**Three-axis palletizing gantry**

**Who needs it, and why**
- Packing plants lift heavy cases and sacks from a conveyor onto pallets by hand. They need a floor-standing gantry that does it inside a fenced cell.
- Volume: 40 machines a year.

**Performance**
- Payload: 100 kg, tool included.
- Tool reach: at least 1,400 × 1,200 mm in plan and 650 mm of lift. The tool face comes down to 850 mm above the floor or lower.
- Speed: at least 0.9 m/s horizontally and 0.45 m/s vertically.
- Acceleration: 1.5 m/s² horizontally and 1 m/s² vertically.
- Repeatability: 0.5 mm.

**Site**
- Footprint: at most 3.0 × 2.9 m. Ceiling: 4.0 m.
- Mass: at most 1,300 kg.
- Goods enter through one end, with tops up to 1,000 mm above the floor.
- Full pallets, 800 mm wide, leave through a side. Conveyor, pallet and load are up to 1,200 mm high.
- Dry hall, 5 to 40 °C, carton dust, two shifts.
- Anything that juts out at the sides must bear a person leaning on it with 300 N.

**Interfaces**
- Tool: four M10 screws on a 200 mm square and two 8 mm dowels. From the centre, one dowel is 100 mm along a centreline. The other is 100 mm the opposite way and 20 mm aside.
- The tool needs air at 6 bar and 24 V signals.
- Supply: 400 V three-phase, with 3,750 W of motor power in all.
- A separate control cabinet is supplied with the cell.

**Safety**
- Stop category 1 to IEC 60204-1.
- The load must not drop when power fails.

**Design reasoning**

**What the cell asks of the frame**

The pallet stands in one bay and the infeed in the other, so the long axis (X) runs from bay to bay. Y crosses the pallet and Z lifts.

I estimate the moving masses at 212 kg for the bridge, 50 kg for the carriage and 60 kg for the ram, plus 100 kg of payload. The worst load is an emergency stop at three times rated motor torque. The carriage then slows at 2,051 N / 210 kg = 9.8 m/s², against 1.5 m/s² in work.

**Choosing the layout**

| Choice | Taken | Rejected, and why |
|---|---|---|
| Bridge | Two beams, ram between them, Y rails 440 mm apart | One beam with rails 100 mm apart. The payload's stopping force, 972 N at 1,033 mm below the rails, loads them with 10 kN instead of 2.3 kN |
| Legs | Six, 1,200 mm apart | Four. With 277 kg on one runway, a 2,400 mm span sags 0.32 mm instead of 0.04 mm |
| X drive | A motor at each end, coupled electronically | One motor and a cross shaft. A 22 mm shaft, 2,150 mm long, twists by 0.44 mm at the rack under 16 N m. The pinions stand upright, so it would also need a bevel gearbox at each end |
| Lift | Rack and pinion | Toothed belt. The brake sits on the motor, so a torn belt drops the load |

The 4 m ceiling allows a one-piece ram. Its cable loop reaches 3.2 m at the top of the lift.

**Legs, runways and bridge**

- Columns and runways are 140 mm square tube with an 8 mm wall. A Y emergency stop puts 1,026 N on top of a middle column, which moves 0.42 mm. A 12.5 mm wall would add some 220 kg and break the mass limit.
- Feet are 290 mm square, which leaves 910 mm between them for the pallet. End ties leave 1,108 mm beneath, and 1,063 mm under their end plates.
- Bridge beams are 100 × 8 mm tube. Half of the 2,060 N load on each bends it 0.26 mm over 2,150 mm; the payload's part is 0.12 mm. With 70 × 5 mm tube that part would be 0.55 mm, more than the whole repeatability.

**Holding a ram that hangs 1.2 m below its guides**

The ram is 100 × 8 mm tube. At the bottom of its travel the flange is 1,167 mm below the lower guide blocks, and the block pairs are only 172 mm apart. In an emergency stop the lower pair carries 977 × 1,339/172 + 586 × 586/172 = 9.6 kN, or 4.8 kN a block. If X stops at the same time, it adds about as much at right angles. This takes the payload's centre at the tool face; each 100 mm lower adds 0.57 kN to the pair. A size 20 block has a static rating of some 27 kN.

Sideways, the blocks bear on a tongue on the tower's left wall. The front rail lies against a shoulder. The rear one stands 1 mm off that shoulder's other side and takes its place from its blocks, so tolerances can't strain the pair.

**Force at each rack**

| Axis | Needed, friction aside | Rated | Speed |
|---|---|---|---|
| X, worse side | 277 kg × 1.5 = 416 N; 9.7 N m | 684 N; 16 N m | 1.05 m/s |
| Y | 210 × 1.5 = 315 N; 7.4 N m | 684 N; 16 N m | 1.05 m/s |
| Z | 160 × (9.81 + 1) = 1,730 N; 55 N m | 2,835 N; 90 N m | 0.50 m/s |

X and Y use 750 W servos on 7:1 planetary reducers with 22-tooth pinions. Z uses 1.5 kW, 20:1 and 30 teeth. With 7:1, the Z motor would give only about 1,000 N, too little to hold 1,570 N of weight.

The helix pushes each pinion along its shaft with 0.35 of the tooth force. A shaft shoulder and an end washer hold it both ways. Taper roller bearings in the reducer take that thrust.

**Pieces and processes for forty machines a year**

This volume pays for jigs but not for casting or extrusion tools.

| Pieces | Material | Process and what it asks |
|---|---|---|
| Columns, ties, runways, beams, ram | Mild steel S235 | Sawn square tube, welded |
| Feet, caps, pads, ram ends, tool flange | S235 | Laser-cut plate; threads and dowel holes added after cutting; beam pads faced once welded |
| Rail and rack seats | S235 | 12 mm flats, welded on and stress-relieved, then milled to 8 mm with 2 mm shoulders |
| Bridge end plates | S235 | Plasma-cut, faced, counterbored |
| Carriage base, tower walls, reducer plates, stops | Aluminium 6061-T6 | Milled |
| Tower gussets | Aluminium 6061-T6 | Laser-cut, edges tapped |
| Chain trays, chain support | Steel DC01, 2 mm | Laser-cut, folded |
| Tray brackets, chain arms | S235, 6 mm | Laser-cut, folded |
| End washers | S235 | Laser-cut, countersunk, zinc plated |

Welding a seat to one side bows a tube. So runways, bridge and ram are straightened and stress-relieved before their seats are milled. The X seats end 30 mm short of the runway's ends, so that the cutter runs out before the upright buffer tabs.

Rails, blocks, hardened racks and pinions, reducers, motors, buffers, chains, switches and lubricators are bought.

**Getting power and air to the tool**

Each motor has one 11 mm hybrid cable. The X and Y chains bend at 87 mm, 7.9 cable diameters, with a lane for each cable. The near X motor's cable runs inside the right beam. The Z chain ends on the ram's cap. Air and signals go down inside the ram to two sockets in its side, which leaves the tool face flat. An earth conductor follows all three chains.

**Assembly and service**

1. Anchor and shim the columns; fit ties and runways.
2. Fit the X rails and racks against their shoulders, then dowel the racks.
3. Lower the bridge onto its end plates; fit its rails and rack.
4. Build the tower round the ram. Tighten the rear Z rail only after all four blocks are tight on the tongue.
5. Lower the carriage. The ram's cap rises to about 3.3 m, which leaves 0.7 m for the hoist.
6. Fit the tool flange, trays, chains and switches.
7. Slide each reducer into mesh on its slotted plate, then add its motor. Plug in the cables and test the brakes.

A drive comes off without disturbing the guides; before the Z drive does, the ram must rest on its buffers. Three automatic lubricators oil the racks.

**Check against the brief**

| Target | Verdict |
|---|---|
| 100 kg payload | Blocks met by calculation with its centre at the tool face: 4.8 + 4.8 = 9.6 kN each in a stop on X and Y, against some 27 kN; to be checked for each tool and load, whose centre hangs lower. The sideways grip of the M5 rail screws isn't shown and must be worked out |
| Reach 1,400 × 1,200 × 650 mm | Met: 1,630 × 1,345 × 760 mm |
| Tool face at 850 mm or lower | Met: 772 mm |
| Speeds and accelerations | Met by calculation: 1.05 m/s against 0.9 and 0.50 against 0.45; each rated force exceeds the one needed at 1.5 and 1 m/s² |
| Repeatability 0.5 mm | To be tested; reducer play adds to the mesh's 0.1 mm |
| Footprint 3.0 × 2.9 m | Met: 2,690 × 2,551 mm with the carriage on its front buffer |
| Ceiling 4.0 m | Met: 3.2 m in use |
| Mass 1,300 kg | 1,100 kg estimated; to be weighed |
| Goods in, 1,000 mm high | Met: 1,063 mm at the lowest place |
| Pallet out, 800 × 1,200 mm | Met: 910 mm wide; 1,339 mm high under the X tray |
| 300 N lean | Met by calculation: 154 MPa in a 6 mm X tray bracket, against a yield of 235 MPa, with the person at the tray's end |
| Tool pattern, air, 24 V | Met: four M10 on a 200 mm square; 8 mm dowel holes 100 mm either way, one 20 mm aside; air and 24 V sockets on the ram |
| 400 V, 3,750 W | Met: 3 × 750 + 1,500 W |
| No drop without power | Met for the ram by calculation: the Z brake holds 8 × 20/0.0318 = 5.0 kN against 1.6 kN; the tool must keep its own grip without power, which is to be tested with the tool |
| Stop category 1 | To be tested with the cabinet: drives brake, brakes close after 0.3 s, torque is cut at 0.5 s |
| Dust, temperature, two shifts | To be tested; racks and rails are open. The life of guides, racks and reducers over two shifts a day must first be calculated |

**Weak spots I accept**

- The flange can't reach the floor. The pallet needs a conveyor or stand, or the tool must be long.

**Still open**

- Stopping room past the limit switches is tight. With 20 ms of delay, X needs about 95 of 100 mm and Y 77 of 80 mm. Rotor inertia may bring either onto its buffer. Both ranges must therefore end earlier, within the spare reach, by a length worked out with that inertia and the real delay.

- If the mains fail at full speed, the brakes alone need some 150 mm on X and Y, and more on X with the carriage at one end. At full speed near an end, the machine would reach its buffers, which are meant for run-ins at teaching speed. Safe end stops are therefore missed. Before release, X and Y must have shock absorbers and end stops that take full speed and load; the model doesn't have these yet. They must take 277 × 1.05²/2 = 153 J on the worse side of X and 210 × 1.05²/2 = 116 J on Y, plus the rotors' energy and any push from a motor that still drives. Their stroke and the stopping room added above come out of the same spare reach: together at most 115 mm at each end of X and 72 mm at each end of Y. Still to be worked out are Z's stop on its brake alone, with 30 mm from the end of its range to its buffers, the absorbers' size and stroke, the runway tabs and stop blocks that hold them, the load on the ram's guides, and the shorter ranges with their flags. A run-in at full speed and load is then to be tested.

design.py (build123d, millimetres) builds the pieces and their assembly, and ends with product, the parts list, where each made piece names the folder of its shop programs. Its other words: bodies: what moves as one, the first standing still; joins: how the copies of a body hold; joints: a tree, each at 0 in the pose drawn; couples: gears, screws, belts and cables; cables: drawn only; order: each copy with the way it comes from, and how far; show: about six seconds of the product at work; stands: false if it is held, hung or bolted down; mounted: what a wall, door or bench holds; carries: the load of its use; yearly: how many are made in a year; spec: the ratings, loads, sizes and flows of such a product; drives: what moves each axis; tools: tool points with their payload. Part 1 of 3:

FILE: design.py
"""Three-axis palletizing gantry: a twin-beam bridge on two runways (X), a carriage (Y) and a ram (Z), all on racks."""
import math
from types import SimpleNamespace

from build123d import *


UP, DOWN, LEFT, RIGHT, FRONT, BACK = (0, 0, 1), (0, 0, -1), (-1, 0, 0), (1, 0, 0), (0, -1, 0), (0, 1, 0)
STANDING = (Align.CENTER, Align.CENTER, Align.MIN)

# ---------------------------------------------------------------- screws (ISO 4762, ISO 10642, ISO 273)
PITCH = {4: 0.7, 5: 0.8, 6: 1, 8: 1.25, 10: 1.5, 12: 1, 16: 1.5}  # M12 and M16 are the fine threads of switches and sockets
HEAD = {4: 7, 5: 8.5, 6: 10, 8: 13, 10: 16}
HEX_KEY = {4: 3, 5: 4, 6: 5, 8: 6, 10: 8}
CLEARANCE = {4: 4.5, 5: 5.5, 6: 6.6, 8: 9, 10: 11}
COUNTERBORE = {5: 10, 6: 11, 8: 14}
SINK = {5: 6, 6: 7, 8: 9}  # depth of a counterbore
WASHER = {6: (6.4, 12, 1.6), 8: (8.4, 16, 1.6), 10: (10.5, 20, 2)}  # ISO 7089: bore, outside, thickness
COUNTERSINK, COUNTERSUNK_KEY = 2.24, {5: 3, 8: 5, 10: 6}  # a countersunk head is so many threads across
LEAD_IN = 0.8  # chamfer of spigots and their bores
BLIND = 15  # depth of thread in blind holes
DOWEL, DOWEL_LENGTH, DOWEL_DEPTH = 6, 16, 9  # ISO 2338

# ---------------------------------------------------------------- guides (size 20 rail, HGH20CA block) and helical racks
RAIL_W, RAIL_H, RAIL_PITCH, RAIL_SINK = 20, 17.5, 60, 8.5
BLOCK_W, BLOCK_L, BLOCK_BODY, BLOCK_H, BLOCK_GAP, BLOCK_THREAD = 44, 77.5, 50.5, 30, 4.6, 6
BLOCK_HOLES = [(x, y) for x in (-18, 18) for y in (-16, 16)]
DECK_T, DECK_SINK = 19, 8  # the plates that lie on the X and Y blocks, faced on both sides, and their counterbores
SEAT_STOCK, SEAT_T, SHOULDER_H = 12, 8, 2  # seats are welded on as stock flats and then milled all over; their shoulders are the datum of rail and rack
MODULE, HELIX, PRESSURE_ANGLE, BACKLASH = 2, 19.528, 20, 0.1
RACK_W, RACK_H, RACK_PITCH, RACK_SINK, RACK_HOLE_Y = 20, 20, 125, 7, 10.5
RACK_DOWEL_LENGTH, RACK_DOWEL_STEPS = 28, (4, 5, 2)  # X, Y, Z: a dowel after every so many screws
TOOTH_PITCH = math.pi * MODULE / math.cos(math.radians(HELIX))
TOOTH_SLOPE = math.tan(math.radians(PRESSURE_ANGLE)) / math.cos(math.radians(HELIX))
TOOTH_SKEW = math.tan(math.radians(HELIX))
PINION_LIFT, PINION_W, SET_SCREW_Z, SET_SCREW_L = 1, 20, 29, 6
DRAW = 1  # an end washer stands so far off its shaft and within its pinion
FELT_TEETH, FELT_LIFT, FELT_W, FELT_AXLE = 17, 3, 16, 10  # felt oiling pinions and brushes

# ---------------------------------------------------------------- drives
# brake: the heights of its friction plate, armature, magnet and end; end_screw: thread, length and depth of the tapped centre
SMALL = SimpleNamespace(  # X and Y: 90 mm servo of 750 W with a brake, on a 90 mm planetary reducer
    torque=2.4, efficiency=0.95, stages=(7,), teeth=22, hub=40, key=(6, 6, 32), key_z=-32.5, collar=30, washer_t=6, end_screw=(8, 20, 19),
    frame=90, spigot=80, circle=100, bolt=6, shaft=22, flange=10, barrel=80, nose=28, ring=36, ring_bore=66, adapter=40,
    bearing=(25, 47, 15), motor=90, motor_spigot=80, motor_circle=100, motor_bolt=6, motor_flange=8, motor_body=96, tail=0,
    stator=80, rotor=45, stack=(24, 54), brake_d=70, brake=(63, 68, 72, 82), cap=(58, 28), socket_z=68,
    deck=DECK_T, plate=(100, 146, 12), slots=((-30, 30), (-62, 62)))
LARGE = SimpleNamespace(  # Z: 110 mm servo of 1.5 kW with a brake, on a 115 mm two-stage reducer
    torque=4.8, efficiency=0.94, stages=(4, 5), teeth=30, hub=52, key=(10, 8, 36), key_z=-33.5, collar=42, washer_t=8, end_screw=(10, 25, 22),
    frame=115, spigot=110, circle=130, bolt=8, shaft=32, flange=14, barrel=108, nose=52, ring=80, ring_bore=90, adapter=48,
    bearing=(35, 62, 18), motor=110, motor_spigot=95, motor_circle=130, motor_bolt=8, motor_flange=11, motor_body=108, tail=72,
    stator=98, rotor=56, stack=(25, 84), brake_d=88, brake=(108, 116, 124, 174), cap=(84, 24), socket_z=112,
    deck=15, plate=(160, 125, 20), slots=((-68, 68), (-42, 0, 42)))
MOTOR_RPM, MOTOR_SHAFT, MOTOR_SHAFT_L, OVERLOAD = 3000, 19, 35, 3
FRONT_BEARING, REAR_BEARING, INPUT_BEARING = (20, 42, 12), (15, 35, 11), (30, 55, 13)  # 6004, 6202, 6006
OUTPUT_BEARING_Z, SPIGOT_L, COLLAR_L = -5, 11, 13  # from a reducer's face: its front bearing, its spigot's end and the shaft's shoulder
PLANET_PIN, CLAMP_D, CLAMP_Y, CLAMP_SEAT, CLAMP_DROP = 8, 46, 15, 7, 15
BRAKE_BORE, BRAKE_PLATE_T, BRAKE_GAP, BRAKE_POST = 24, 2, 0.2, 5
MESH_PLAY = 5  # travel of a reducer plate in its slots
PINION_HOLE = 64
SOCKET_D, SOCKET_BASE, SOCKET_L, PLUG_D, PLUG_L, PLUG_OUTLET = 17, 4, 10, 22, 26, 22  # M17 hybrid plug

# ---------------------------------------------------------------- columns and ties
COLUMN_PITCH, SPAN = 1200, 2150
# All tubes are hot-finished to EN 10210, with corners of 1.5 walls. Feet and ties are shimmed; the shims are left out
POST, WALL, TUBE_R, COLUMN_LENGTH = 140, 8, 12, 1450  # POST: the tube of columns and runways
FOOT, FOOT_T, ANCHOR_SQUARE, ANCHORS_A_ROW, ANCHOR_D = 290, 15, 261, 4, 14
GUSSET_W, GUSSET_H, GUSSET_T, GUSSET_TIP = 65, 100, 10, 10
CAP_L, CAP_W, CAP_T, CAP_HOLES = 180, 200, 12, ((-65, 0, 65), (-86, 86))
VENT_D = 20
TIE, TIE_WALL, TIE_R, TIE_Z = 70, 5, 7.5, 1143
TIE_PLATE_W, TIE_PLATE_H, TIE_PLATE_T, TIE_PAD_T, TIE_HOLES = 120, 160, 10, 12, ((-45, 45), (-56, 56))
TIE_LENGTH = SPAN - POST - 2 * (TIE_PAD_T + TIE_PLATE_T)

# ---------------------------------------------------------------- runways
RUNWAY_LENGTH, END_T, TAB_W, TAB_ROOT, TAB_H = 2560, 15, 36, 56, 54
X_RAIL = (-1250, 1250)  # 30 short of each end, so that the cutter of the seat runs out before the buffer's tab
X_RAIL_Y, X_PITCH_LINE, X_RACK, X_SHOULDER_W = 57, 15, (-950, X_RAIL[1]), 7
CAP_Z = FOOT_T + COLUMN_LENGTH
RUNWAY_Z = CAP_Z + 2 * CAP_T + POST / 2
X_SEAT_Z = RUNWAY_Z + POST / 2 + SEAT_T
BUFFER_D, BUFFER_L, Z_BUFFER_D, BUFFER_STUD, BUFFER_THREAD, BLOCK_R = 25, 15, 20, 9, 11, 2

# ---------------------------------------------------------------- bridge
BRIDGE_X, X_RANGE = 120, (-990, 640)
BEAM, BEAM_LENGTH, BEAM_X, BEAM_CAP_T, CROSS_Y = 100, 2270, 200, 10, 915
END_PLATE_X, END_PLATE_W, X_DRIVE_X, X_FELT_X = (-290, 400), 165, 350, 80
PAD_L, PAD_Y, PAD_T, PAD_HOLES = 180, (-70, 105), 11, ((-68, 68), (-54, -18, 18, 54))
Y_RAIL_X, Y_RAIL, Y_PITCH_LINE, LEFT_SEAT_W, RIGHT_SEAT_W = 220, (-865, 975), -152, 90, 30
Y_RACK = (-615, Y_RAIL[1])
Y_STOP_L, STOP_W, Y_STOP_H, Y_STOP_SCREW, Y_STOP_SINK, Y_STOP_HOLES, Y_STOP_FACES = 72, 30, 58, 8, 10, (24, 60), (-868, 997)
END_PLATE_Z = X_SEAT_Z + BLOCK_H
BEAM_Z = END_PLATE_Z + DECK_T + PAD_T + BEAM / 2
Y_SEAT_Z = BEAM_Z + BEAM / 2 + SEAT_T
CROSS_LENGTH = 2 * BEAM_X - BEAM

# ---------------------------------------------------------------- carriage; heights in the tower count from the top of its base
CARRIAGE_Y, Y_RANGE = -20, (-645, 700)
RAM = 100
BASE_W, BASE_Y, CORNER_R, WINDOW_R, Y_BLOCKS = 510, (-103, 217), 6, 12, (-45, 150)
Y_DRIVE_Y, Y_FELT_Y = 167, 105
TOWER_T, TOWER_H, TOWER_SCREWS = LARGE.deck, 315, (35, 118, 201, 284)
TOWER_IN = RAM / 2 + SEAT_T + BLOCK_H
TOWER_OUT = TOWER_IN + TOWER_T
SIDE_FOOT_SCREWS, END_FOOT_SCREWS, TOWER_DOWELS = (-56, 0, 56), (-60, 60), (-28, 28)
RIB_Y, RIB_T, RIB_W, RIB_H, RIB_TOP, RIB_TOE = 75, 12, 130, 300, 46, 40
RIB_WINDOWS = ((60, 62, 56), (45, 160, 40), (30, 243, 24))  # out from the wall, up, diameter
RIB_WALL_SCREWS, RIB_FOOT_SCREWS = (100, 215), (25, 85)
Z_BLOCKS, Z_DRIVE_H, Z_FELT_H, Z_PINION_SLOT = (85, 257), 185, 80, (82, 72)
TONGUE, TONGUE_H = (45, 297), 3  # on the left wall, between the two rows of Z blocks
STRIKER_L, STRIKER_W, STRIKER_H, STRIKER_SCREWS, STRIKER_HEIGHTS = 50, 30, 18, (-15, 15), (50, 274)
BASE_Z = Y_SEAT_Z + BLOCK_H
TOWER_Z = BASE_Z + DECK_T

# ---------------------------------------------------------------- ram
Z_RANGE, PAYLOAD_KG = (-10, 750), 100
FLANGE_Z, FLANGE, FLANGE_T, TOOL_SQUARE, TOOL_DOWEL, TOOL_DOWEL_ASIDE = 782, 230, 15, 200, 8, 20
RAM_LENGTH, RAM_END, RAM_CAP_W, RAM_FOOT_T, RAM_CAP_T = 1436, 144, 120, 15, 10
RAM_END_HOLE, FLANGE_SCREW_ASIDE, EYE_X = 62, 30, 50  # the holes round foot and cap: out from the middle, and along their edges
FLANGE_DOWEL_ASIDE, FOOT_BORE, CAP_BORE = 12, 70, 36
HAND_HOLE, HAND_HOLE_R, HAND_HOLE_Z = (64, 56), 10, 930  # in the ram's right face, under the plate with the tool's sockets
SOCKET_PLATE_L, SOCKET_PLATE_W, SOCKET_PLATE_T, SOCKET_PLATE_SCREWS, TOOL_SOCKET_Y = 100, 70, 8, ((-41, 41), (-25, 25)), 18
Z_RAIL_Y, Z_RAIL, Z_PITCH_LINE, Z_RAIL_SEAT_W, Z_RACK_SEAT_W = 33, (1060, 2195), 20, 90, 25
Z_RAIL_RELIEF = 1  # between the rear rail and the seat's shoulder
Z_RACK = (1230, 2150)
Z_STOP_L, Z_STOP_H, Z_STOP_SCREW, Z_STOP_SINK, Z_STOP_HOLES = 48, 34, 6, 6.5, (22, 39)  # short enough to clear the bead under the cap
Z_STOP_X, Z_STOP_FACES, Z_BUFFER_H = -10, (1100, 2192), 22
RAM_Z = FLANGE_Z + FLANGE_T + RAM_FOOT_T
RAM_TOP = RAM_Z + RAM_LENGTH + RAM_CAP_T

# ---------------------------------------------------------------- cables and hoses
HYBRID_D, TRUNK_D, AIR_D, LEAD_D, OIL_D, EARTH_D = 11, 6, 8, 4, 4, 6
CABLE_D = dict(near=HYBRID_D, far=HYBRID_D, Y=HYBRID_D, Z=HYBRID_D, earth=EARTH_D, trunk=TRUNK_D, tool=TRUNK_D, air=AIR_D)

# ---------------------------------------------------------------- energy chains
LINK, CHAIN_H, CHAIN_INSIDE, CHAIN_SIDE, CROSSBAR, DIVIDER, CHAIN_END = 45, 35, 25, 9, 25, 1.2, 37
CHAIN_SCREW_X, CHAIN_FOOT, CHAIN_FOOT_T, CHAIN_FLOOR, COMB_L, COMB_PITCH = 20, 52, 5, 11, 8, 10
SHEET_T, BRACKET_T, BRACKET_W, BRACKET_SCREWS, TRAY_H = 2, 6, 60, (10, 30), 40
ARM_GAP, ARM_TAB, ARM_SCREW_Y = 19, 49, 34
# Each way is laid out along its axis (x) and out from the face of the runway or beam that carries it (y).
# Six links make the half turn of a chain with motor cables: its radius is 87, or 7.9 of their diameters. boss: on the moving end bracket.
X_WAY = SimpleNamespace(
    width=107, bend_links=6, screw_y=30, boss=0, carries=("near", "earth", "trunk", "air", "Y", "Z", "far"),
    out=91, fixed_links=16, moving_links=13, tray=(-1090, 560), tray_y=(33, 149), brackets=(-1000, -400, 390), bracket_z=1555,
    arm_at=BRIDGE_X, arm_z=END_PLATE_Z + DECK_T, arm_w=200, screw_x=38, chain_end=50, drop=130, shelf=115, switch_x=80, switch_z=(1600, 1600), range=X_RANGE,
    face=Pos(0, SPAN / 2 + POST / 2, 0), hand=1)
Y_WAY = SimpleNamespace(
    width=75, bend_links=6, screw_y=12, boss=12, carries=("earth", "trunk", "air", "Y", "Z"),
    out=54, fixed_links=17, moving_links=9, tray=(-880, 900), tray_y=(12, 96), brackets=(-750, 50, 800), bracket_z=1748,
    arm_at=CARRIAGE_Y + 125, arm_z=TOWER_Z, arm_w=80, screw_x=28, chain_end=17, drop=130, shelf=68, switch_x=24, switch_z=(1777, 1759), range=Y_RANGE,
    face=Pos(BRIDGE_X + BEAM_X + BEAM / 2, 0, 0) * Rot(0, 0, -90), hand=-1)
Z_WAY = SimpleNamespace(width=56, bend_links=4, screw_y=9, boss=0, carries=("tool", "earth", "air"), hand=-1)
Z_CHAIN_X, Z_RISING_LINKS, Z_FALLING_LINKS, Z_FIXED_LINKS = 21, 10, 17, 1
SUPPORT_Z, SUPPORT_W, SUPPORT_LIP, SUPPORT_LIP_L, SUPPORT_SCREWS = (1895, 2360), 60, 26, 270, (25, 235)
SUPPORT_CUT = 10  # above the lips the channel's sides stand back so far from the wall's plane

# ---------------------------------------------------------------- switches, boxes, lubricators, earth lugs and cable holders
SWITCH_D, SWITCH_L, SWITCH_GAP, FLAG_L, FLAG_W, FLAG_T, FLAG_HOLES = 12, 50, 2, 110, 16, 8, (-30, 30)
TRIP = 5  # a flag reaches its switch so far past the end of the range, and covers it until the buffers meet
Z_SWITCH_X, Z_SWITCH_HEIGHTS = 28, (45, 250)
BOX_L, BOX_W, BOX_H, BOX_X, BOX_SCREWS, BOX_LUG = 120, 106, 70, 480, (-40, 40), (30, -10)
HUB_BOX_L, HUB_BOX_W, HUB_BOX_H, HUB_BOX_SCREWS, PORT_COUNT, PORT_PITCH, PORT_H = 150, 28, 20, (-68, 68), 6, 21, 14
X_HUB_Z, TOWER_HUB = 1635, (70, 170)
OILER_D, OILER_L, OILER_SCREWS, OILER_X, OILER_DROP, TOWER_OILER = 42, 70, (-45, 45), -80, 10, (-18, 125)  # on the bridge: beside the way of the ram's stops
HUB_BOX_EAR, OILER_EAR, ELBOW_H, ELBOW_OUTLET, AIR_BORE = 6, 3, 8, 14, 5
LUG_T, LUG_L, LUG_BARREL, LUG_H = 2, 18, 7, 4
RUNWAY_LUG_Z, BEAM_LUGS_Y, BASE_LUGS_X, RAM_LUG_DROP = 1544, (1062, 1040), (225, 200), 10
HOLDER_T, HOLDER_W, HOLDER_H, HOLDER_REACH, TALL_HOLDER_H = 5, 14, 22, 14, 49
BUNDLE_W, BUNDLE_Z, BUNDLE_Y, NEAR_HOLDER_Y = 72, 1762, 1122, -1075  # the X chain's cables pass the far reducer as a flat, upright bundle
GROMMET_D, GROMMET_BORE, GROMMET_RIM, GROMMETS_Y = 25, 16, 2, (-930, 980)  # the near X motor's cable runs inside the right beam
RISER_Y, WINDOW_X = 180, 175  # where cables pass over the carriage's back, and through the right gussets


# ================================================================ places
def facing(way, *points):
    """Places at these points, with z along way: out of the face that holes go into."""
    return [Plane(origin=p, z_dir=way).location for p in points]


def grid(xs, ys, z=0.0, way=UP):
    return facing(way, *[(x, y, z) for x in xs for y in ys])


def within(frames, places):
    return [frame * place for frame in frames for place in places]


def sunk(places, depth):
    return [place * Pos(0, 0, -depth) for place in places]


def seen_from(frame, places):
    """Places of the product in the coordinates of the piece that stands at frame."""
    return [frame.inverse() * place for place in places]


def both(size):
    return -size, size


def middle(span):
    return (span[0] + span[1]) / 2


def length(span):
    return span[1] - span[0]


def row(run, pitch, z=0.0, y=0.0):
    """Holes at a pitch, centred on a bar along x."""
    count = int((run - 30) // pitch) + 1
    return grid([(k - (count - 1) / 2) * pitch for k in range(count)], [y], z)


def dowel_row(run, step, z=0.0):
    """A rack's dowels, midway between its screws."""
    return [screw * Pos(RACK_PITCH / 2, 0, 0) for screw in row(run, RACK_PITCH, z, RACK_HOLE_Y)[:-1:step]]


def lanes(names, across):
    """The middles of these cables, side by side and evenly spaced in this width, and the borders between them."""
    gap = (across - sum(CABLE_D[name] for name in names)) / len(names)
    borders = [sum(CABLE_D[name] + gap for name in names[:k]) - across / 2 for k in range(len(names) + 1)]
    return {name: middle(borders[k:]) for k, name in enumerate(names)}, borders[1:-1]


def corners(circle, z, way=UP):
    return grid(both(circle / 8 ** 0.5), both(circle / 8 ** 0.5), z, way)


def pitch_radius(teeth):
    return teeth * TOOTH_PITCH / (2 * math.pi)


def meshed(rack, along, lift, teeth):
    """A pinion's place beside a rack, turned so that its teeth fall into the gaps."""
    gap = (-along - lift * TOOTH_SKEW) % TOOTH_PITCH
    return rack * Pos(along, -pitch_radius(teeth), 0) * Rot(0, 0, 90 - math.degrees(gap / pitch_radius(teeth)))


def face_height(size):
    """Of a reducer's face above the rack's seat."""
    return BLOCK_H + size.deck + size.plate[2]


def recess_height(size):
    """Of the floor of the pinion's recess, which the end washer bears on."""
    return PINION_LIFT + DRAW + size.washer_t


def shaft_reach(size):
    return face_height(size) - recess_height(size) - DRAW


def drive(size, rack, along):
    """The places of one drive: it stands on a deck that lies on the guide blocks, and its pinion reaches through to the rack."""
    deck = rack * Pos(along, -pitch_radius(size.teeth), BLOCK_H + size.deck)
    pinion = meshed(rack, along, PINION_LIFT, size.teeth)
    reducer = deck * Pos(0, 0, size.plate[2])
    motor = reducer * Pos(0, 0, size.nose + size.ring + size.adapter)
    return SimpleNamespace(size=size, deck=deck, pinion=pinion, reducer=reducer, motor=motor, output=pinion * Pos(0, 0, face_height(size)),
                           washer=pinion * Pos(0, 0, recess_height(size)) * Rot(180, 0, 0))


# Frame. A rack's frame has x along it, its pitch line on y = 0, its teeth toward -y and its seat on z = 0.
COLUMNS = [Pos(x, y, 0) * Rot(0, 0, 180 * (y > 0)) for x in (-COLUMN_PITCH, COLUMN_PITCH, 0) for y in both(SPAN / 2)]
CORNER_COLUMNS = COLUMNS[:4]
ANCHOR_HOLES = grid(both(ANCHOR_SQUARE / 2), [ANCHOR_SQUARE * (k / (ANCHORS_A_ROW - 1) - 0.5) for k in range(ANCHORS_A_ROW)], FOOT_T)
FOOT_GUSSETS = within(COLUMNS, [Rot(0, 0, a) * Pos(POST / 2, GUSSET_T / 2, FOOT_T) * Rot(90, 0, 0) for a in (0, 90, 180, 270)])
TIE_PADS = within(CORNER_COLUMNS, [Pos(0, POST / 2, TIE_Z) * Rot(-90, 0, 0)])
TIE_PLATES = sunk(TIE_PADS, -TIE_PAD_T)
TIES = [Pos(x, 0, TIE_Z) * Rot(0, 0, 90) for x in both(COLUMN_PITCH)]
RUNWAYS = [Pos(0, y, RUNWAY_Z) for y in both(SPAN / 2)]
RUNWAY_PADS = within(RUNWAYS, [Pos(x, 0, -POST / 2 - CAP_T) for x in (-COLUMN_PITCH, 0, COLUMN_PITCH)])
RUNWAY_ENDS = within(RUNWAYS, [Rot(0, 0, a) * Pos(0, RUNWAY_LENGTH / 2 + END_T, 0) * Rot(90, 0, 0) for a in (90, -90)])
X_SEATS = sunk(RUNWAYS, RUNWAY_Z - X_SEAT_Z)
X_RAILS = within(X_SEATS, [Pos(0, y, 0) for y in both(X_RAIL_Y)])
X_RACKS = within(X_SEATS, [Pos(middle(X_RACK), X_PITCH_LINE, 0)])
X_BUFFER_HOLE = grid([0], [END_PLATE_Z + DECK_T / 2 - RUNWAY_Z], END_T)

# Bridge
NIPPLES_OUT = (180, 0)  # the two blocks of a rail turn their grease nipples away from each other
BRIDGE = Pos(BRIDGE_X, 0, 0)
X_BLOCKS = within(X_RAILS, [Pos(BRIDGE_X + x, 0, 0) * Rot(0, 0, turn) for x, turn in zip(both(BEAM_X), NIPPLES_OUT)])
END_PLATES = [BRIDGE * Pos(0, y, END_PLATE_Z) for y in both(SPAN / 2)]
BEAM_PADS = [plate * Pos(x, 0, DECK_T) * Rot(0, 0, turn) for plate, turn in zip(END_PLATES, (0, 180)) for x in both(BEAM_X)]
BEAMS = [BRIDGE * Pos(x, 0, BEAM_Z) * Rot(0, 0, 90) for x in both(BEAM_X)]
BEAM_CAPS = within(BEAMS, [Rot(0, 0, a) * Pos(BEAM_LENGTH / 2, 0, 0) * Rot(0, 90, 0) for a in (180, 0)])
CROSS_PIECES = [BRIDGE * Pos(0, y, BEAM_Z) for y in both(CROSS_Y)]
Y_RAILS = [BRIDGE * Pos(x, middle(Y_RAIL), Y_SEAT_Z) * Rot(0, 0, 90) for x in both(Y_RAIL_X)]
Y_RACKS = [BRIDGE * Pos(Y_PITCH_LINE, middle(Y_RACK), Y_SEAT_Z) * Rot(0, 0, 90)]
Y_STOPS = [BRIDGE * Pos(x, y, Y_SEAT_Z) * Rot(0, 0, math.copysign(90, y)) for x in both(BEAM_X) for y in Y_STOP_FACES]
Y_BUFFER_HOLE = grid([0], [0], BLOCK_H + DECK_T / 2, LEFT)

# Carriage. A wall's frame has y up and z outward.
CARRIAGE = BRIDGE * Pos(0, CARRIAGE_Y, 0)
BASE = CARRIAGE * Pos(0, 0, BASE_Z)
Y_GUIDE_BLOCKS = within(Y_RAILS, [Pos(CARRIAGE_Y + y - middle(Y_RAIL), 0, 0) * Rot(0, 0, turn) for y, turn in zip(Y_BLOCKS, NIPPLES_OUT)])
FRONT_WALL, RIGHT_WALL, BACK_WALL, LEFT_WALL = [CARRIAGE * Rot(0, 0, a) * Pos(0, -TOWER_IN, TOWER_Z) * Rot(90, 0, 0) for a in (0, 90, 180, 270)]
RIBS = within([LEFT_WALL, RIGHT_WALL], [Pos(x + RIB_T / 2, 0, TOWER_T) * Rot(0, -90, 0) for x in both(RIB_Y)])
STRIKERS = [wall * Pos(side * Z_STOP_X, h, -STRIKER_W) for wall, side in ((FRONT_WALL, 1), (BACK_WALL, -1)) for h in STRIKER_HEIGHTS]
SUPPORT = Location(Plane(origin=(CARRIAGE * Pos(TOWER_OUT, 0, SUPPORT_Z[0])).position, x_dir=UP, z_dir=RIGHT))

# Ram
RAM_TUBE = CARRIAGE * Pos(0, 0, RAM_Z + RAM_LENGTH / 2) * Rot(0, -90, 0)
TOOL_FLANGE, RAM_FOOT, RAM_CAP = [CARRIAGE * Pos(0, 0, z) for z in (FLANGE_Z, FLANGE_Z + FLANGE_T, RAM_TOP - RAM_CAP_T)]
SOCKET_PLATE = CARRIAGE * Plane(origin=(RAM / 2, 0, HAND_HOLE_Z), x_dir=UP, z_dir=RIGHT).location
Z_SEAT = CARRIAGE * Pos(-RAM / 2 - SEAT_T, 0, middle(Z_RAIL)) * Rot(0, -90, 0)
Z_RAILS = [Z_SEAT * Pos(0, y, 0) for y in both(Z_RAIL_Y)]
TONGUE_W = 2 * Z_RAIL_Y - BLOCK_W
Z_GUIDE_BLOCKS = within(Z_RAILS, [Pos(TOWER_Z + h - middle(Z_RAIL), 0, 0) * Rot(0, 0, turn) for h, turn in zip(Z_BLOCKS, NIPPLES_OUT)])
Z_RACKS = [CARRIAGE * Plane(origin=(Z_PITCH_LINE, -RAM / 2 - SEAT_T, middle(Z_RACK)), x_dir=DOWN, z_dir=FRONT).location]
Z_STOPS = [CARRIAGE * Plane(origin=(Z_STOP_X, side * RAM / 2, z), x_dir=way, z_dir=(0, side, 0)).location
           for side in (-1, 1) for z, way in zip(Z_STOP_FACES, (DOWN, UP))]
Z_BUFFER_HOLE = grid([0], [0], Z_BUFFER_H, LEFT)

# Drives, in the order X near, X far, Y, Z; a felt pinion oils each X rack, and a brush each of the others.
RACKS = X_RACKS + Y_RACKS + Z_RACKS
DRIVES = [*[drive(SMALL, rack, BRIDGE_X + X_DRIVE_X - middle(X_RACK)) for rack in X_RACKS],
          drive(SMALL, Y_RACKS[0], CARRIAGE_Y + Y_DRIVE_Y - middle(Y_RACK)),
          drive(LARGE, Z_RACKS[0], middle(Z_RACK) - TOWER_Z - Z_DRIVE_H)]
SMALL_DRIVES, Z_DRIVE = DRIVES[:3], DRIVES[3]
MOTORS = [d.motor * Rot(0, 0, turn) for d, turn in zip(DRIVES, (-90, -90, 90, 180))]  # the socket is on a motor's +x side
PLUGS = [motor * Pos(d.size.motor / 2 + SOCKET_BASE, 0, d.size.socket_z) * Rot(0, 90, 0) * Rot(0, 0, -90) for d, motor in zip(DRIVES, MOTORS)]
FELT_ALONG = (*[BRIDGE_X + X_FELT_X - middle(X_RACK)] * 2, CARRIAGE_Y + Y_FELT_Y - middle(Y_RACK), middle(Z_RACK) - TOWER_Z - Z_FELT_H)
FELTS = [meshed(rack, along, FELT_LIFT, FELT_TEETH) for rack, along in zip(RACKS, FELT_ALONG)]
ELBOWS = [rack * Pos(along, -pitch_radius(FELT_TEETH), BLOCK_H + d.size.deck) * Rot(0, 0, turn)
          for rack, along, d, turn in zip(RACKS, FELT_ALONG, DRIVES, (90, -90, -62, 90))]


def fill(way):
    """Adds to a way the radius of its chain, and a lane between dividers for each cable."""
    way.r = LINK / 2 / math.sin(math.pi / 2 / way.bend_links)
    way.lanes, way.dividers = lanes(way.carries, way.width - 2 * CHAIN_SIDE)


def chain_end_holes(way, links, side, off=0.0):
    """In the end bracket after so many links of the upper (1) or lower (-1) run, or so far off its face."""
    return grid([links * LINK + CHAIN_SCREW_X], both(way.screw_y), side * (way.r + CHAIN_H / 2 + way.boss * (side > 0) + off), (0, 0, side))


def lay_out(way):
    """Adds to a way the places of its arm, chain, tray, brackets, switches and flags."""
    def at(along, out, z):
        return way.face * Pos(way.hand * along, out, z)

    fill(way)
    way.at, way.upper_z = at, way.arm_z - way.drop - way.boss - CHAIN_H / 2
    way.lower_z = way.upper_z - 2 * way.r
    way.bend = way.arm_at + way.chain_end - CHAIN_END - way.moving_links * LINK
    way.arm = at(way.arm_at, ARM_GAP, way.arm_z)
    way.chain = at(way.bend, way.out, way.upper_z - way.r) * Rot(0, 0, 90 - 90 * way.hand)
    way.tray_place = at(middle(way.tray), middle(way.tray_y), way.lower_z - CHAIN_H / 2 - SHEET_T)
    way.bracket_h = way.bracket_z - way.tray_place.position.Z + BRACKET_T
    way.bracket_places = [at(x, 0, way.bracket_z - way.bracket_h) for x in way.brackets]
    way.bracket_holes = facing(BACK, *[(0, BRACKET_T, way.bracket_h - h) for h in BRACKET_SCREWS])
    way.fixed_screws = within([way.chain], chain_end_holes(way, way.fixed_links, -1, SHEET_T))
    way.moving_screws = within([way.chain], chain_end_holes(way, way.moving_links, 1, BRACKET_T))
    way.arm_holes = grid(both(way.screw_x), [-ARM_SCREW_Y], BRACKET_T)
    way.switch_holes = facing(BACK, *[(way.hand * x, BRACKET_T, z - way.arm_z) for x, z in zip(both(way.switch_x), way.switch_z)])
    way.switches = sunk(within([way.arm], way.switch_holes), ARM_GAP + BRACKET_T - FLAG_T - SWITCH_GAP)
    way.flags = [at(way.arm_at + end + side * (way.switch_x + TRIP + FLAG_L / 2), 0, z) * Rot(-90, 0, 0) for end, side, z in zip(way.range, (-1, 1), way.switch_z)]


lay_out(X_WAY)
lay_out(Y_WAY)
fill(Z_WAY)
Z_CHAIN = CARRIAGE * Pos(Z_CHAIN_X + Z_WAY.r, 0, RAM_TOP + CHAIN_END + Z_RISING_LINKS * LINK) * Rot(0, 90, 0) * Rot(180, 0, 0)
Z_FIXED_END = Z_FALLING_LINKS + Z_FIXED_LINKS
SUPPORT_D = Z_CHAIN_X + 2 * Z_WAY.r + CHAIN_H / 2 - TOWER_OUT
Z_SWITCH_HOLES = grid([-Z_SWITCH_X], Z_SWITCH_HEIGHTS, TOWER_T)
Z_SWITCHES = sunk(within([BACK_WALL], Z_SWITCH_HOLES), TOWER_OUT - RAM / 2 - FLAG_T - SWITCH_GAP)
Z_FLAGS = [CARRIAGE * Plane(origin=(Z_SWITCH_X, RAM / 2, TOWER_Z + h - end + side * (TRIP + FLAG_L / 2)), x_dir=UP, z_dir=BACK).location
           for h, end, side in zip(Z_SWITCH_HEIGHTS, Z_RANGE[::-1], (-1, 1))]
FLAGS = X_WAY.flags + Y_WAY.flags + Z_FLAGS
SWITCHES = X_WAY.switches + Y_WAY.switches + Z_SWITCHES
SWITCH_NUTS = within([X_WAY.arm], X_WAY.switch_holes) + within([Y_WAY.arm], Y_WAY.switch_holes) + within([BACK_WALL], Z_SWITCH_HOLES)
BOX = X_WAY.at(BOX_X, X_WAY.out, X_WAY.lower_z - CHAIN_H / 2)
PORTS = [PORT_PITCH * (k - (PORT_COUNT - 1) / 2) for k in range(PORT_COUNT)]
HUB_BOXES = [X_WAY.at(BRIDGE_X, ARM_GAP + BRACKET_T, X_HUB_Z) * Rot(-90, 0, 0), BACK_WALL * Pos(-TOWER_HUB[0], TOWER_HUB[1], TOWER_T) * Rot(0, 0, 90)]
OILERS = [*within(CROSS_PIECES, [Pos(OILER_X, TIE / 2, -OILER_DROP) * Rot(-90, 0, 0)]), BACK_WALL * Pos(-TOWER_OILER[0], TOWER_OILER[1], TOWER_T) * Rot(0, 0, -90)]
LEVELS = {name: BUNDLE_Z + z for name, z in lanes(X_WAY.carries, BUNDLE_W)[0].items()}
BEAM_FACE_X = BRIDGE_X + BEAM_X + BEAM / 2


def on_right_beam(y, z, way=BACK):
    return Plane(origin=(BEAM_FACE_X, y, z), x_dir=way, z_dir=RIGHT).location


BOX_LUG_HOLE, PLATE_LUG_HOLE = Pos(*BOX_LUG, BOX_H) * Rot(0, 0, -90), Pos(-RAM_LUG_DROP, 0, 0) * Rot(180, 0, 0)
LUGS = [Plane(origin=(BOX_X + BOX_LUG[0], SPAN / 2 + POST / 2, RUNWAY_LUG_Z), x_dir=DOWN, z_dir=BACK).location, BOX * BOX_LUG_HOLE,  # frame
        *[on_right_beam(y, LEVELS["earth"], way) for y, way in zip(BEAM_LUGS_Y, (BACK, FRONT))],  # bridge, in and out
        CARRIAGE * Pos(BASE_LUGS_X[0], RISER_Y, TOWER_Z), CARRIAGE * Pos(BASE_LUGS_X[1], Z_WAY.lanes["earth"], TOWER_Z) * Rot(0, 0, 180),  # carriage
        SOCKET_PLATE * PLATE_LUG_HOLE]  # ram
BUNDLE_HOLDER = on_right_beam(BUNDLE_Y, BUNDLE_Z - (BUNDLE_W - HYBRID_D) / 2 - HOLDER_REACH)
NEAR_HOLDER = on_right_beam(NEAR_HOLDER_Y, LEVELS["near"] - HOLDER_REACH)
GROMMETS = [on_right_beam(y, LEVELS["near"]) for y in GROMMETS_Y]
Y_HOLDER, Z_HOLDER = CARRIAGE * Pos(20, RISER_Y - HOLDER_REACH, TOWER_Z), CARRIAGE * Pos(WINDOW_X + HOLDER_REACH, 45, TOWER_Z) * Rot(0, 0, 90)
TOOL_SOCKET_HOLES = grid([0], both(-TOOL_SOCKET_Y), SOCKET_PLATE_T)
TOOL_SOCKETS = within([SOCKET_PLATE], TOOL_SOCKET_HOLES)

# Screws: where each head or its washer bears, z toward the head. The holes of both pieces are taken from these.
# All are set with medium thread-locker, and the oil fittings with thread sealant.
CAP_SCREWS = within(RUNWAY_PADS, grid(*CAP_HOLES, CAP_T))
TIE_SCREWS = within(TIE_PLATES, grid(*TIE_HOLES, TIE_PLATE_T))
X_RAIL_SCREWS = within(X_RAILS, row(length(X_RAIL), RAIL_PITCH, RAIL_H - RAIL_SINK))
Y_RAIL_SCREWS = within(Y_RAILS, row(length(Y_RAIL), RAIL_PITCH, RAIL_H - RAIL_SINK))
Z_RAIL_SCREWS = within(Z_RAILS, row(length(Z_RAIL), RAIL_PITCH, RAIL_H - RAIL_SINK))
RACK_RUNS = ((X_RACKS, length(X_RACK)), (Y_RACKS, length(Y_RACK)), (Z_RACKS, length(Z_RACK)))
X_RACK_SCREWS, Y_RACK_SCREWS, Z_RACK_SCREWS = [within(racks, row(run, RACK_PITCH, RACK_H - RACK_SINK, RACK_HOLE_Y)) for racks, run in RACK_RUNS]
X_RACK_DOWELS, Y_RACK_DOWELS, Z_RACK_DOWELS = [within(racks, dowel_row(run, step)) for (racks, run), step in zip(RACK_RUNS, RACK_DOWEL_STEPS)]
X_BLOCK_SCREWS, Y_BLOCK_SCREWS, Z_BLOCK_SCREWS = [within(blocks, facing(UP, *[(x, y, BLOCK_H + grip) for x, y in BLOCK_HOLES])) for blocks, grip in (
    (X_BLOCKS, DECK_T - DECK_SINK), (Y_GUIDE_BLOCKS, DECK_T - DECK_SINK), (Z_GUIDE_BLOCKS, TOWER_T - SINK[5]))]
PAD_SCREWS = within(BEAM_PADS, grid(*PAD_HOLES, PAD_T))
Y_STOP_SCREWS = within(Y_STOPS, grid(Y_STOP_HOLES, [0], Y_STOP_H - Y_STOP_SINK))
Z_STOP_SCREWS = within(Z_STOPS, grid(Z_STOP_HOLES, [0], Z_STOP_H - Z_STOP_SINK))
WALL_HOLES = grid(both(TOWER_IN + TOWER_T / 2), TOWER_SCREWS, TOWER_T)
RIB_HOLES = grid(both(RIB_Y), RIB_WALL_SCREWS, 0, DOWN)
SIDE_FOOT_HOLES, END_FOOT_HOLES, SIDE_DOWEL_HOLES = [grid(xs, [0], TOWER_T / 2, FRONT) for xs in (SIDE_FOOT_SCREWS, END_FOOT_SCREWS, TOWER_DOWELS)]
SIDE_EDGE_HOLES = grid([-TOWER_IN], TOWER_SCREWS, TOWER_T / 2, LEFT) + grid([TOWER_IN], TOWER_SCREWS, TOWER_T / 2, RIGHT)
RIB_FOOT_HOLES, RIB_EDGE_HOLES = grid(RIB_FOOT_SCREWS, [0], RIB_T / 2, FRONT), grid([0], RIB_WALL_SCREWS, RIB_T / 2, LEFT)
WALL_SCREWS = sunk(within([FRONT_WALL, BACK_WALL], WALL_HOLES), SINK[6])
RIB_SCREWS = sunk(within([LEFT_WALL, RIGHT_WALL], RIB_HOLES), SINK[6])
BASE_SCREWS = sunk(within([LEFT_WALL, RIGHT_WALL], SIDE_FOOT_HOLES) + within(RIBS, RIB_FOOT_HOLES) + within([FRONT_WALL, BACK_WALL], END_FOOT_HOLES), SINK[6] - DECK_T)
TOWER_DOWEL_PLACES = within([LEFT_WALL, RIGHT_WALL], SIDE_DOWEL_HOLES)
STRIKER_HOLES = grid(STRIKER_SCREWS, [0], STRIKER_W)
STRIKER_SCREW_PLACES = sunk(within(STRIKERS, STRIKER_HOLES), SINK[6] - TOWER_T)
FLANGE_HOLES = grid(both(RAM_END_HOLE), both(FLANGE_SCREW_ASIDE), RAM_FOOT_T) + grid(both(FLANGE_SCREW_ASIDE), both(RAM_END_HOLE), RAM_FOOT_T)
FLANGE_SCREWS = within([RAM_FOOT], FLANGE_HOLES)
FLANGE_DOWELS = facing(DOWN, (0, RAM_END_HOLE, 0), (FLANGE_DOWEL_ASIDE, -RAM_END_HOLE, 0))
SOCKET_PLATE_HOLES = grid(*SOCKET_PLATE_SCREWS, SOCKET_PLATE_T)
SOCKET_PLATE_SCREW_PLACES = within([SOCKET_PLATE], SOCKET_PLATE_HOLES)
REDUCER_SCREWS = [within([d.deck], corners(d.size.circle, SINK[d.size.bolt], DOWN)) for d in DRIVES]
PLATE_SCREWS = [within([d.deck], grid(*d.size.slots, d.size.plate[2])) for d in DRIVES]
MOTOR_SCREWS = [within([d.motor], corners(d.size.motor_circle, d.size.motor_flange)) for d in DRIVES]
CLAMP_SCREWS = [d.motor * facing(RIGHT, (CLAMP_SEAT, CLAMP_Y, -CLAMP_DROP))[0] for d in DRIVES]
KEYS = [d.output * Pos(d.size.shaft / 2, 0, d.size.key_z) for d in DRIVES]
END_SCREWS = [d.washer * Pos(0, 0, d.size.washer_t) for d in DRIVES]
SET_SCREWS = [d.pinion * facing(RIGHT, (d.size.shaft / 2 + 0.4 * d.size.key[1] + SET_SCREW_L, 0, SET_SCREW_Z))[0] for d in DRIVES]
BRACKET_SCREW_PLACES = [within(way.bracket_places, way.bracket_holes) for way in (X_WAY, Y_WAY)]
ARM_SCREWS = [within([way.arm], way.arm_holes) for way in (X_WAY, Y_WAY)]
FLAG_SCREWS = within(FLAGS, grid(FLAG_HOLES, [0], FLAG_T))
SUPPORT_HOLES = grid(SUPPORT_SCREWS, both(SUPPORT_W / 2 + SUPPORT_LIP - 8), SHEET_T)
Z_FIXED_SCREWS = within([Z_CHAIN], chain_end_holes(Z_WAY, Z_FIXED_END, -1, SHEET_T))
CHAIN_FOOT_HOLES = facing(LEFT, *[(Z_RISING_LINKS * LINK + CHAIN_END - CHAIN_FOOT_T, y, Z_WAY.r + CHAIN_H / 2 + CHAIN_FOOT - 16) for y in both(2 * Z_WAY.screw_y)])
Z_MOVING_SCREWS = within([Z_CHAIN], CHAIN_FOOT_HOLES)
BOX_SCREW_PLACES = within([BOX], grid(BOX_SCREWS, [0], -SHEET_T, DOWN))
HUB_SCREWS = within(HUB_BOXES, grid(HUB_BOX_SCREWS, [0], HUB_BOX_EAR))
OILER_SCREW_PLACES = within(OILERS, grid(OILER_SCREWS, [0], OILER_EAR))
LUG_SCREWS, HOLDER_SCREWS = sunk(LUGS, -LUG_T), sunk([BUNDLE_HOLDER, NEAR_HOLDER, Y_HOLDER, Z_HOLDER], -HOLDER_T)


def holes_in(frame, screws, under_head):
    """The mouths of these screws' holes in the piece at frame; its face lies so far under their heads."""
    return seen_from(frame, sunk(screws, under_head))


def lay_seat(place, span, across, shoulders, rail_screws, rack_screws=(), dowels=()):
    """A seat's sizes in its own frame, with the holes of the rails and the rack on it."""
    return SimpleNamespace(place=place, xs=both(length(span) / 2), ys=across, shoulders=shoulders, dowels=seen_from(place, dowels),
                           screws=holes_in(place, rail_screws, RAIL_H - RAIL_SINK) + holes_in(place, rack_screws, RACK_H - RACK_SINK))


def under_seats(frame, *seats, holes="screws"):
    """The holes of the seats go on through the tube's wall: both are drilled as one."""
    return [hole for seat in seats for hole in holes_in(frame, within([seat.place], getattr(seat, holes)), SEAT_T)]


def half_of(places, k):
    return places[k * len(places) // 2:(k + 1) * len(places) // 2]


# Seats. Each rail lies with its inner flank against a shoulder, and each rack with its back.
# Only the rear Z rail stands free: it takes its place from its blocks, which lie on the left wall's tongue.
RACK_BACK, X_RAIL_FLANK, Y_RACK_ASIDE = RACK_W - MODULE, X_RAIL_Y - RAIL_W / 2, -Y_RAIL_X - Y_PITCH_LINE
Z_RAIL_FLANK = Z_RAIL_Y - RAIL_W / 2
X_SEAT = lay_seat(X_SEATS[1], X_RAIL, both(POST / 2), [(-X_RAIL_FLANK, X_SHOULDER_W - X_RAIL_FLANK), (X_PITCH_LINE + RACK_BACK, X_RAIL_FLANK)],
                  half_of(X_RAIL_SCREWS, 1), half_of(X_RACK_SCREWS, 1), half_of(X_RACK_DOWELS, 1))
LEFT_SEAT = lay_seat(Y_RAILS[0], Y_RAIL, (Y_RACK_ASIDE - MODULE, Y_RACK_ASIDE - MODULE + LEFT_SEAT_W), [(Y_RACK_ASIDE + RACK_BACK, -RAIL_W / 2)],
                     half_of(Y_RAIL_SCREWS, 0), Y_RACK_SCREWS, Y_RACK_DOWELS)
RIGHT_SEAT = lay_seat(Y_RAILS[1], Y_RAIL, both(RIGHT_SEAT_W / 2), [(RAIL_W / 2, RIGHT_SEAT_W / 2)], half_of(Y_RAIL_SCREWS, 1))
Z_RAIL_SEAT = lay_seat(Z_SEAT, Z_RAIL, both(Z_RAIL_SEAT_W / 2), [(-Z_RAIL_FLANK, Z_RAIL_FLANK - Z_RAIL_RELIEF)], Z_RAIL_SCREWS)
Z_RACK_SEAT = lay_seat(Z_RACKS[0], Z_RACK, (-MODULE, Z_RACK_SEAT_W - MODULE), [(RACK_BACK, Z_RACK_SEAT_W - MODULE)], [], Z_RACK_SCREWS, Z_RACK_DOWELS)

# Holes that are taken over from the pieces screwed to them; those in tubes by the size of their thread
RUNWAY_HOLES = {6: holes_in(RUNWAYS[1], BRACKET_SCREW_PLACES[0], BRACKET_T) + seen_from(RUNWAYS[1], LUGS[:1]),
                5: holes_in(RUNWAYS[1], FLAG_SCREWS[:4], FLAG_T) + under_seats(RUNWAYS[1], X_SEAT)}
BEAM_STOP_HOLES = holes_in(BEAMS[0], half_of(Y_STOP_SCREWS, 0), Y_STOP_H - Y_STOP_SINK + SEAT_T)
LEFT_BEAM_HOLES = {Y_STOP_SCREW: BEAM_STOP_HOLES, 5: under_seats(BEAMS[0], LEFT_SEAT)}
RIGHT_BEAM_HOLES = {Y_STOP_SCREW: BEAM_STOP_HOLES, 6: holes_in(BEAMS[1], BRACKET_SCREW_PLACES[1], BRACKET_T) + seen_from(BEAMS[1], LUGS[2:4]),
                    5: holes_in(BEAMS[1], FLAG_SCREWS[4:8], FLAG_T) + seen_from(BEAMS[1], [BUNDLE_HOLDER, NEAR_HOLDER]) + under_seats(BEAMS[1], RIGHT_SEAT)}
CROSS_HOLES = {5: holes_in(CROSS_PIECES[0], OILER_SCREW_PLACES[:2], OILER_EAR)}
RAM_HOLES = {Z_STOP_SCREW: holes_in(RAM_TUBE, Z_STOP_SCREWS, Z_STOP_H - Z_STOP_SINK),
             5: holes_in(RAM_TUBE, FLAG_SCREWS[8:], FLAG_T) + holes_in(RAM_TUBE, SOCKET_PLATE_SCREW_PLACES, SOCKET_PLATE_T) + under_seats(RAM_TUBE, Z_RAIL_SEAT, Z_RACK_SEAT)}
RUNWAY_DOWELS, LEFT_BEAM_DOWELS, RAM_DOWELS = [under_seats(frame, seat, holes="dowels") for frame, seat in ((RUNWAYS[1], X_SEAT), (BEAMS[0], LEFT_SEAT), (RAM_TUBE, Z_RACK_SEAT))]
GROMMET_HOLES, HAND_HOLE_X = seen_from(BEAMS[1], GROMMETS), HAND_HOLE_Z - RAM_TUBE.position.Z
BEAM_VENT, RUNWAY_VENT, TUBE_VENT_D = grid([0], [0], -BEAM / 2, DOWN), grid([COLUMN_PITCH / 2], [0], -POST / 2, DOWN), 6  # for welding

END_PLATE_HOLES = SimpleNamespace(
    blocks=holes_in(END_PLATES[1], X_BLOCK_SCREWS[16:], -DECK_SINK),
    m8=holes_in(END_PLATES[1], PAD_SCREWS[16:], PAD_T) + seen_from(END_PLATES[1], ELBOWS[1:2]),
    m6=holes_in(END_PLATES[1], PLATE_SCREWS[1], SMALL.plate[2]) + holes_in(END_PLATES[1], ARM_SCREWS[0], BRACKET_T),
    pinion=seen_from(END_PLATES[1], [DRIVES[1].deck]))
BASE_HOLES = SimpleNamespace(
    blocks=holes_in(BASE, Y_BLOCK_SCREWS, -DECK_SINK), tower=holes_in(BASE, BASE_SCREWS, -SINK[6]),
    m6=holes_in(BASE, PLATE_SCREWS[2], SMALL.plate[2]) + holes_in(BASE, ARM_SCREWS[1], BRACKET_T) + seen_from(BASE, LUGS[4:6]),
    m5=seen_from(BASE, [Y_HOLDER, Z_HOLDER]), m8=seen_from(BASE, ELBOWS[2:3]),
    dowels=[place * Rot(180, 0, 0) for place in seen_from(BASE, TOWER_DOWEL_PLACES)], pinion=seen_from(BASE, [DRIVES[2].deck]))
FRONT_WALL_HOLES = SimpleNamespace(
    sunk=WALL_HOLES + holes_in(FRONT_WALL, STRIKER_SCREW_PLACES[:4], -SINK[6]), pinion=seen_from(FRONT_WALL, [Z_DRIVE.deck])[0].position,
    m8=holes_in(FRONT_WALL, PLATE_SCREWS[3], LARGE.plate[2]) + seen_from(FRONT_WALL, ELBOWS[3:]))
BACK_WALL_HOLES = SimpleNamespace(
    sunk=WALL_HOLES + holes_in(BACK_WALL, STRIKER_SCREW_PLACES[4:], -SINK[6]),
    m4=holes_in(BACK_WALL, HUB_SCREWS[2:], HUB_BOX_EAR), m5=holes_in(BACK_WALL, OILER_SCREW_PLACES[4:], OILER_EAR))
LEFT_WALL_HOLES = holes_in(LEFT_WALL, Z_BLOCK_SCREWS, -SINK[5])
RIGHT_WALL_HOLES = holes_in(RIGHT_WALL, within([SUPPORT], SUPPORT_HOLES), SHEET_T)
RAM_CAP_HOLES, EYE_HOLES = holes_in(RAM_CAP, Z_MOVING_SCREWS, CHAIN_FOOT_T), grid(both(EYE_X), both(RAM_END_HOLE), RAM_CAP_T)
FLANGE_TOP_DOWELS = [Pos(0, 0, FLANGE_T) * place * Rot(180, 0, 0) for place in FLANGE_DOWELS]
TOOL_HOLES = grid(both(TOOL_SQUARE / 2), both(TOOL_SQUARE / 2), 0, DOWN)
TOOL_DOWELS = facing(DOWN, (0, TOOL_SQUARE / 2, 0), (TOOL_DOWEL_ASIDE, -TOOL_SQUARE / 2, 0))
X_TRAY_HOLES = seen_from(X_WAY.tray_place, X_WAY.fixed_screws + BOX_SCREW_PLACES)
Y_TRAY_HOLES = seen_from(Y_WAY.tray_place, Y_WAY.fixed_screws)
X_ARM_HUB_HOLES = holes_in(X_WAY.arm, HUB_SCREWS[:2], HUB_BOX_EAR)
SUPPORT_CHAIN_HOLES = seen_from(SUPPORT, Z_FIXED_SCREWS)


# ================================================================ features
def drilled(places, d, depth=None):
    with Locations(*places):
        Hole(d / 2, depth)


def tapped(places, size, depth=None):
    """Tapped through, or blind to a depth, with the drill two pitches deeper."""
    drilled(places, size, depth)
    if depth:
        drilled(places, size - PITCH[size], depth + 2 * PITCH[size])


def dowelled(places):
    """Blind and reamed; the drill goes a little deeper than the reamer, and leaves its point."""
    r, floor = DOWEL / 2 - 0.1, DOWEL_DEPTH + 0.5
    drilled(places, DOWEL, DOWEL_DEPTH)
    drilled(places, 2 * r, floor)
    with Locations(*sunk(places, floor + 0.6 * r)):
        Cone(0, r, 0.6 * r, align=STANDING, mode=Mode.SUBTRACT)


def counterbored(places, size, depth=None):
    drilled(places, CLEARANCE[size])
    drilled(places, COUNTERBORE[size], depth or SINK[size])


def countersunk(places, size):
    with Locations(*places):
        CounterSinkHole(CLEARANCE[size] / 2, COUNTERSINK * size / 2, counter_sink_angle=90)


def disc(d, z0, z1, mode=Mode.ADD):
    with Locations((0, 0, z0)):
        Cylinder(d / 2, z1 - z0, align=STANDING, mode=mode)


def bore(d, z0, z1):
    disc(d, z0, z1, Mode.SUBTRACT)


def slab(xs, ys, zs, mode=Mode.ADD):
    with Locations((middle(xs), middle(ys), middle(zs))):
        Box(length(xs), length(ys), length(zs), mode=mode)


def plate(xs, ys, t, r=CORNER_R):
    """A plate on z = 0 with round corners."""
    with BuildSketch() as outline, Locations((middle(xs), middle(ys))):
        RectangleRounded(length(xs), length(ys), r)
    extrude(outline.sketch, t)


def octagon(across, cut, z0, z1):
    """A square prism with its corners cut off."""
    with BuildSketch(Plane.XY.offset(z0)) as outline:
        Rectangle(across, across)
        chamfer(outline.vertices(), cut)
    extrude(outline.sketch, z1 - z0)


def tube(across, wall, r, run, threads=None, plain=()):
    """A square tube along x, with tapped holes and plain ones (places, diameter) through one wall each; one that is welded shut has a vent."""
    with BuildPart() as part:
        with BuildSketch(Plane.YZ):
            RectangleRounded(across, across, r)
            RectangleRounded(across - 2 * wall, across - 2 * wall, r - wall, mode=Mode.SUBTRACT)
        extrude(amount=run / 2, both=True)
        for size, places in (threads or {}).items():
            drilled(places, size, wall + 1)
        for places, d in plain:
            drilled(places, d, wall + 1)
    return part.part


def milled_seat(seat):
    """A flat under z = 0 with its shoulders, tapped and reamed through."""
    with BuildPart() as part:
        slab(seat.xs, seat.ys, (-SEAT_T, 0))
        for ys in seat.shoulders:
            slab(seat.xs, ys, (0, SHOULDER_H))
        tapped(seat.screws, 5)
        if seat.dowels:
            drilled(seat.dowels, DOWEL)
    return part.part


def folded(line, t, xs):
    """Sheet of thickness t about a middle line (y, z), bent to an inner radius of t, along x."""
    with BuildSketch(Plane.YZ.offset(xs[0])) as section:
        with BuildLine():
            FilletPolyline(*line, radius=1.5 * t)
        trace(line_width=t)
    extrude(section.sketch, length(xs), dir=RIGHT)


# ================================================================ columns and ties
def make_foot_plate():
    with BuildPart() as part:
        plate(both(FOOT / 2), both(FOOT / 2), FOOT_T)
        drilled(ANCHOR_HOLES, ANCHOR_D)  # for M12 floor anchors
        Hole(VENT_D / 2)
    return part.part


def make_column_tube():
    return tube(POST, WALL, TUBE_R, COLUMN_LENGTH)


def make_foot_gusset():
    with BuildPart() as part:
        with BuildSketch():  # the heel is cut off to clear the column's bead
            Polygon((GUSSET_TIP, 0), (GUSSET_W, 0), (GUSSET_W, GUSSET_TIP), (GUSSET_TIP, GUSSET_H), (0, GUSSET_H), (0, GUSSET_TIP), align=None)
        extrude(amount=GUSSET_T)
    return part.part


def make_column_cap():
    with BuildPart() as part:
        plate(both(CAP_L / 2), both(CAP_W / 2), CAP_T)
        tapped(grid(*CAP_HOLES, CAP_T), 10)
        Hole(VENT_D / 2)
    return part.part


def make_tie_pad():
    with BuildPart() as part:
        plate(both(TIE_PLATE_W / 2), both(TIE_PLATE_H / 2), TIE_PAD_T)
        tapped(grid(*TIE_HOLES, TIE_PAD_T), 10)
    return part.part


def make_tie_plate():
    with BuildPart() as part:
        plate(both(TIE_PLATE_W / 2), both(TIE_PLATE_H / 2), TIE_PLATE_T)
        drilled(grid(*TIE_HOLES), CLEARANCE[10])
        Hole(VENT_D / 2)
    return part.part


def make_tie_tube():
    return tube(TIE, TIE_WALL, TIE_R, TIE_LENGTH)


# ================================================================ runways
def make_runway_tube():
    return tube(POST, WALL, TUBE_R, RUNWAY_LENGTH, RUNWAY_HOLES, [(RUNWAY_VENT, TUBE_VENT_D), (RUNWAY_DOWELS, DOWEL)])


def make_runway_pad():
    with BuildPart() as part:
        plate(both(CAP_L / 2), both(CAP_W / 2), CAP_T)
        drilled(grid(*CAP_HOLES), CLEARANCE[10])
    return part.part


def make_runway_end():
    """Closes the tube; its tab carries the buffer."""
    top = POST / 2 + SEAT_T
    with BuildPart() as part:
        with BuildSketch() as outline:
            side = [(POST / 2, -POST / 2), (POST / 2, top), (TAB_ROOT / 2, top), (TAB_W / 2, top + TAB_H)]
            Polygon(*side, *[(-x, y) for x, y in reversed(side)], align=None)
            fillet(outline.vertices(), CORNER_R)
        extrude(amount=END_T)
        tapped(X_BUFFER_HOLE, 6)
    return part.part


def make_x_seat():
    return milled_seat(X_SEAT)


# ================================================================ bridge
def make_end_plate():
    with BuildPart() as part:
        plate(END_PLATE_X, both(END_PLATE_W / 2), DECK_T)
        drilled(END_PLATE_HOLES.pinion, PINION_HOLE)
        counterbored(END_PLATE_HOLES.blocks, 5, DECK_SINK)
        tapped(END_PLATE_HOLES.m8, 8)
        tapped(END_PLATE_HOLES.m6, 6)
    return part.part


def make_beam_pad():
    with BuildPart() as part:
        plate(both(PAD_L / 2), PAD_Y, PAD_T)
        drilled(grid(*PAD_HOLES), CLEARANCE[8])
    return part.part


def make_left_beam():
    return tube(BEAM, WALL, TUBE_R, BEAM_LENGTH, LEFT_BEAM_HOLES, [(BEAM_VENT, TUBE_VENT_D), (LEFT_BEAM_DOWELS, DOWEL)])


def make_right_beam():
    return tube(BEAM, WALL, TUBE_R, BEAM_LENGTH, RIGHT_BEAM_HOLES, [(GROMMET_HOLES, GROMMET_D)])


def make_beam_cap():
    with BuildPart() as part:
        plate(both(BEAM / 2), both(BEAM / 2), BEAM_CAP_T, TUBE_R)
    return part.part


def make_cross_piece():
    return tube(TIE, TIE_WALL, TIE_R, CROSS_LENGTH, CROSS_HOLES)


def make_left_seat():
    return milled_seat(LEFT_SEAT)


def make_right_seat():
    return milled_seat(RIGHT_SEAT)
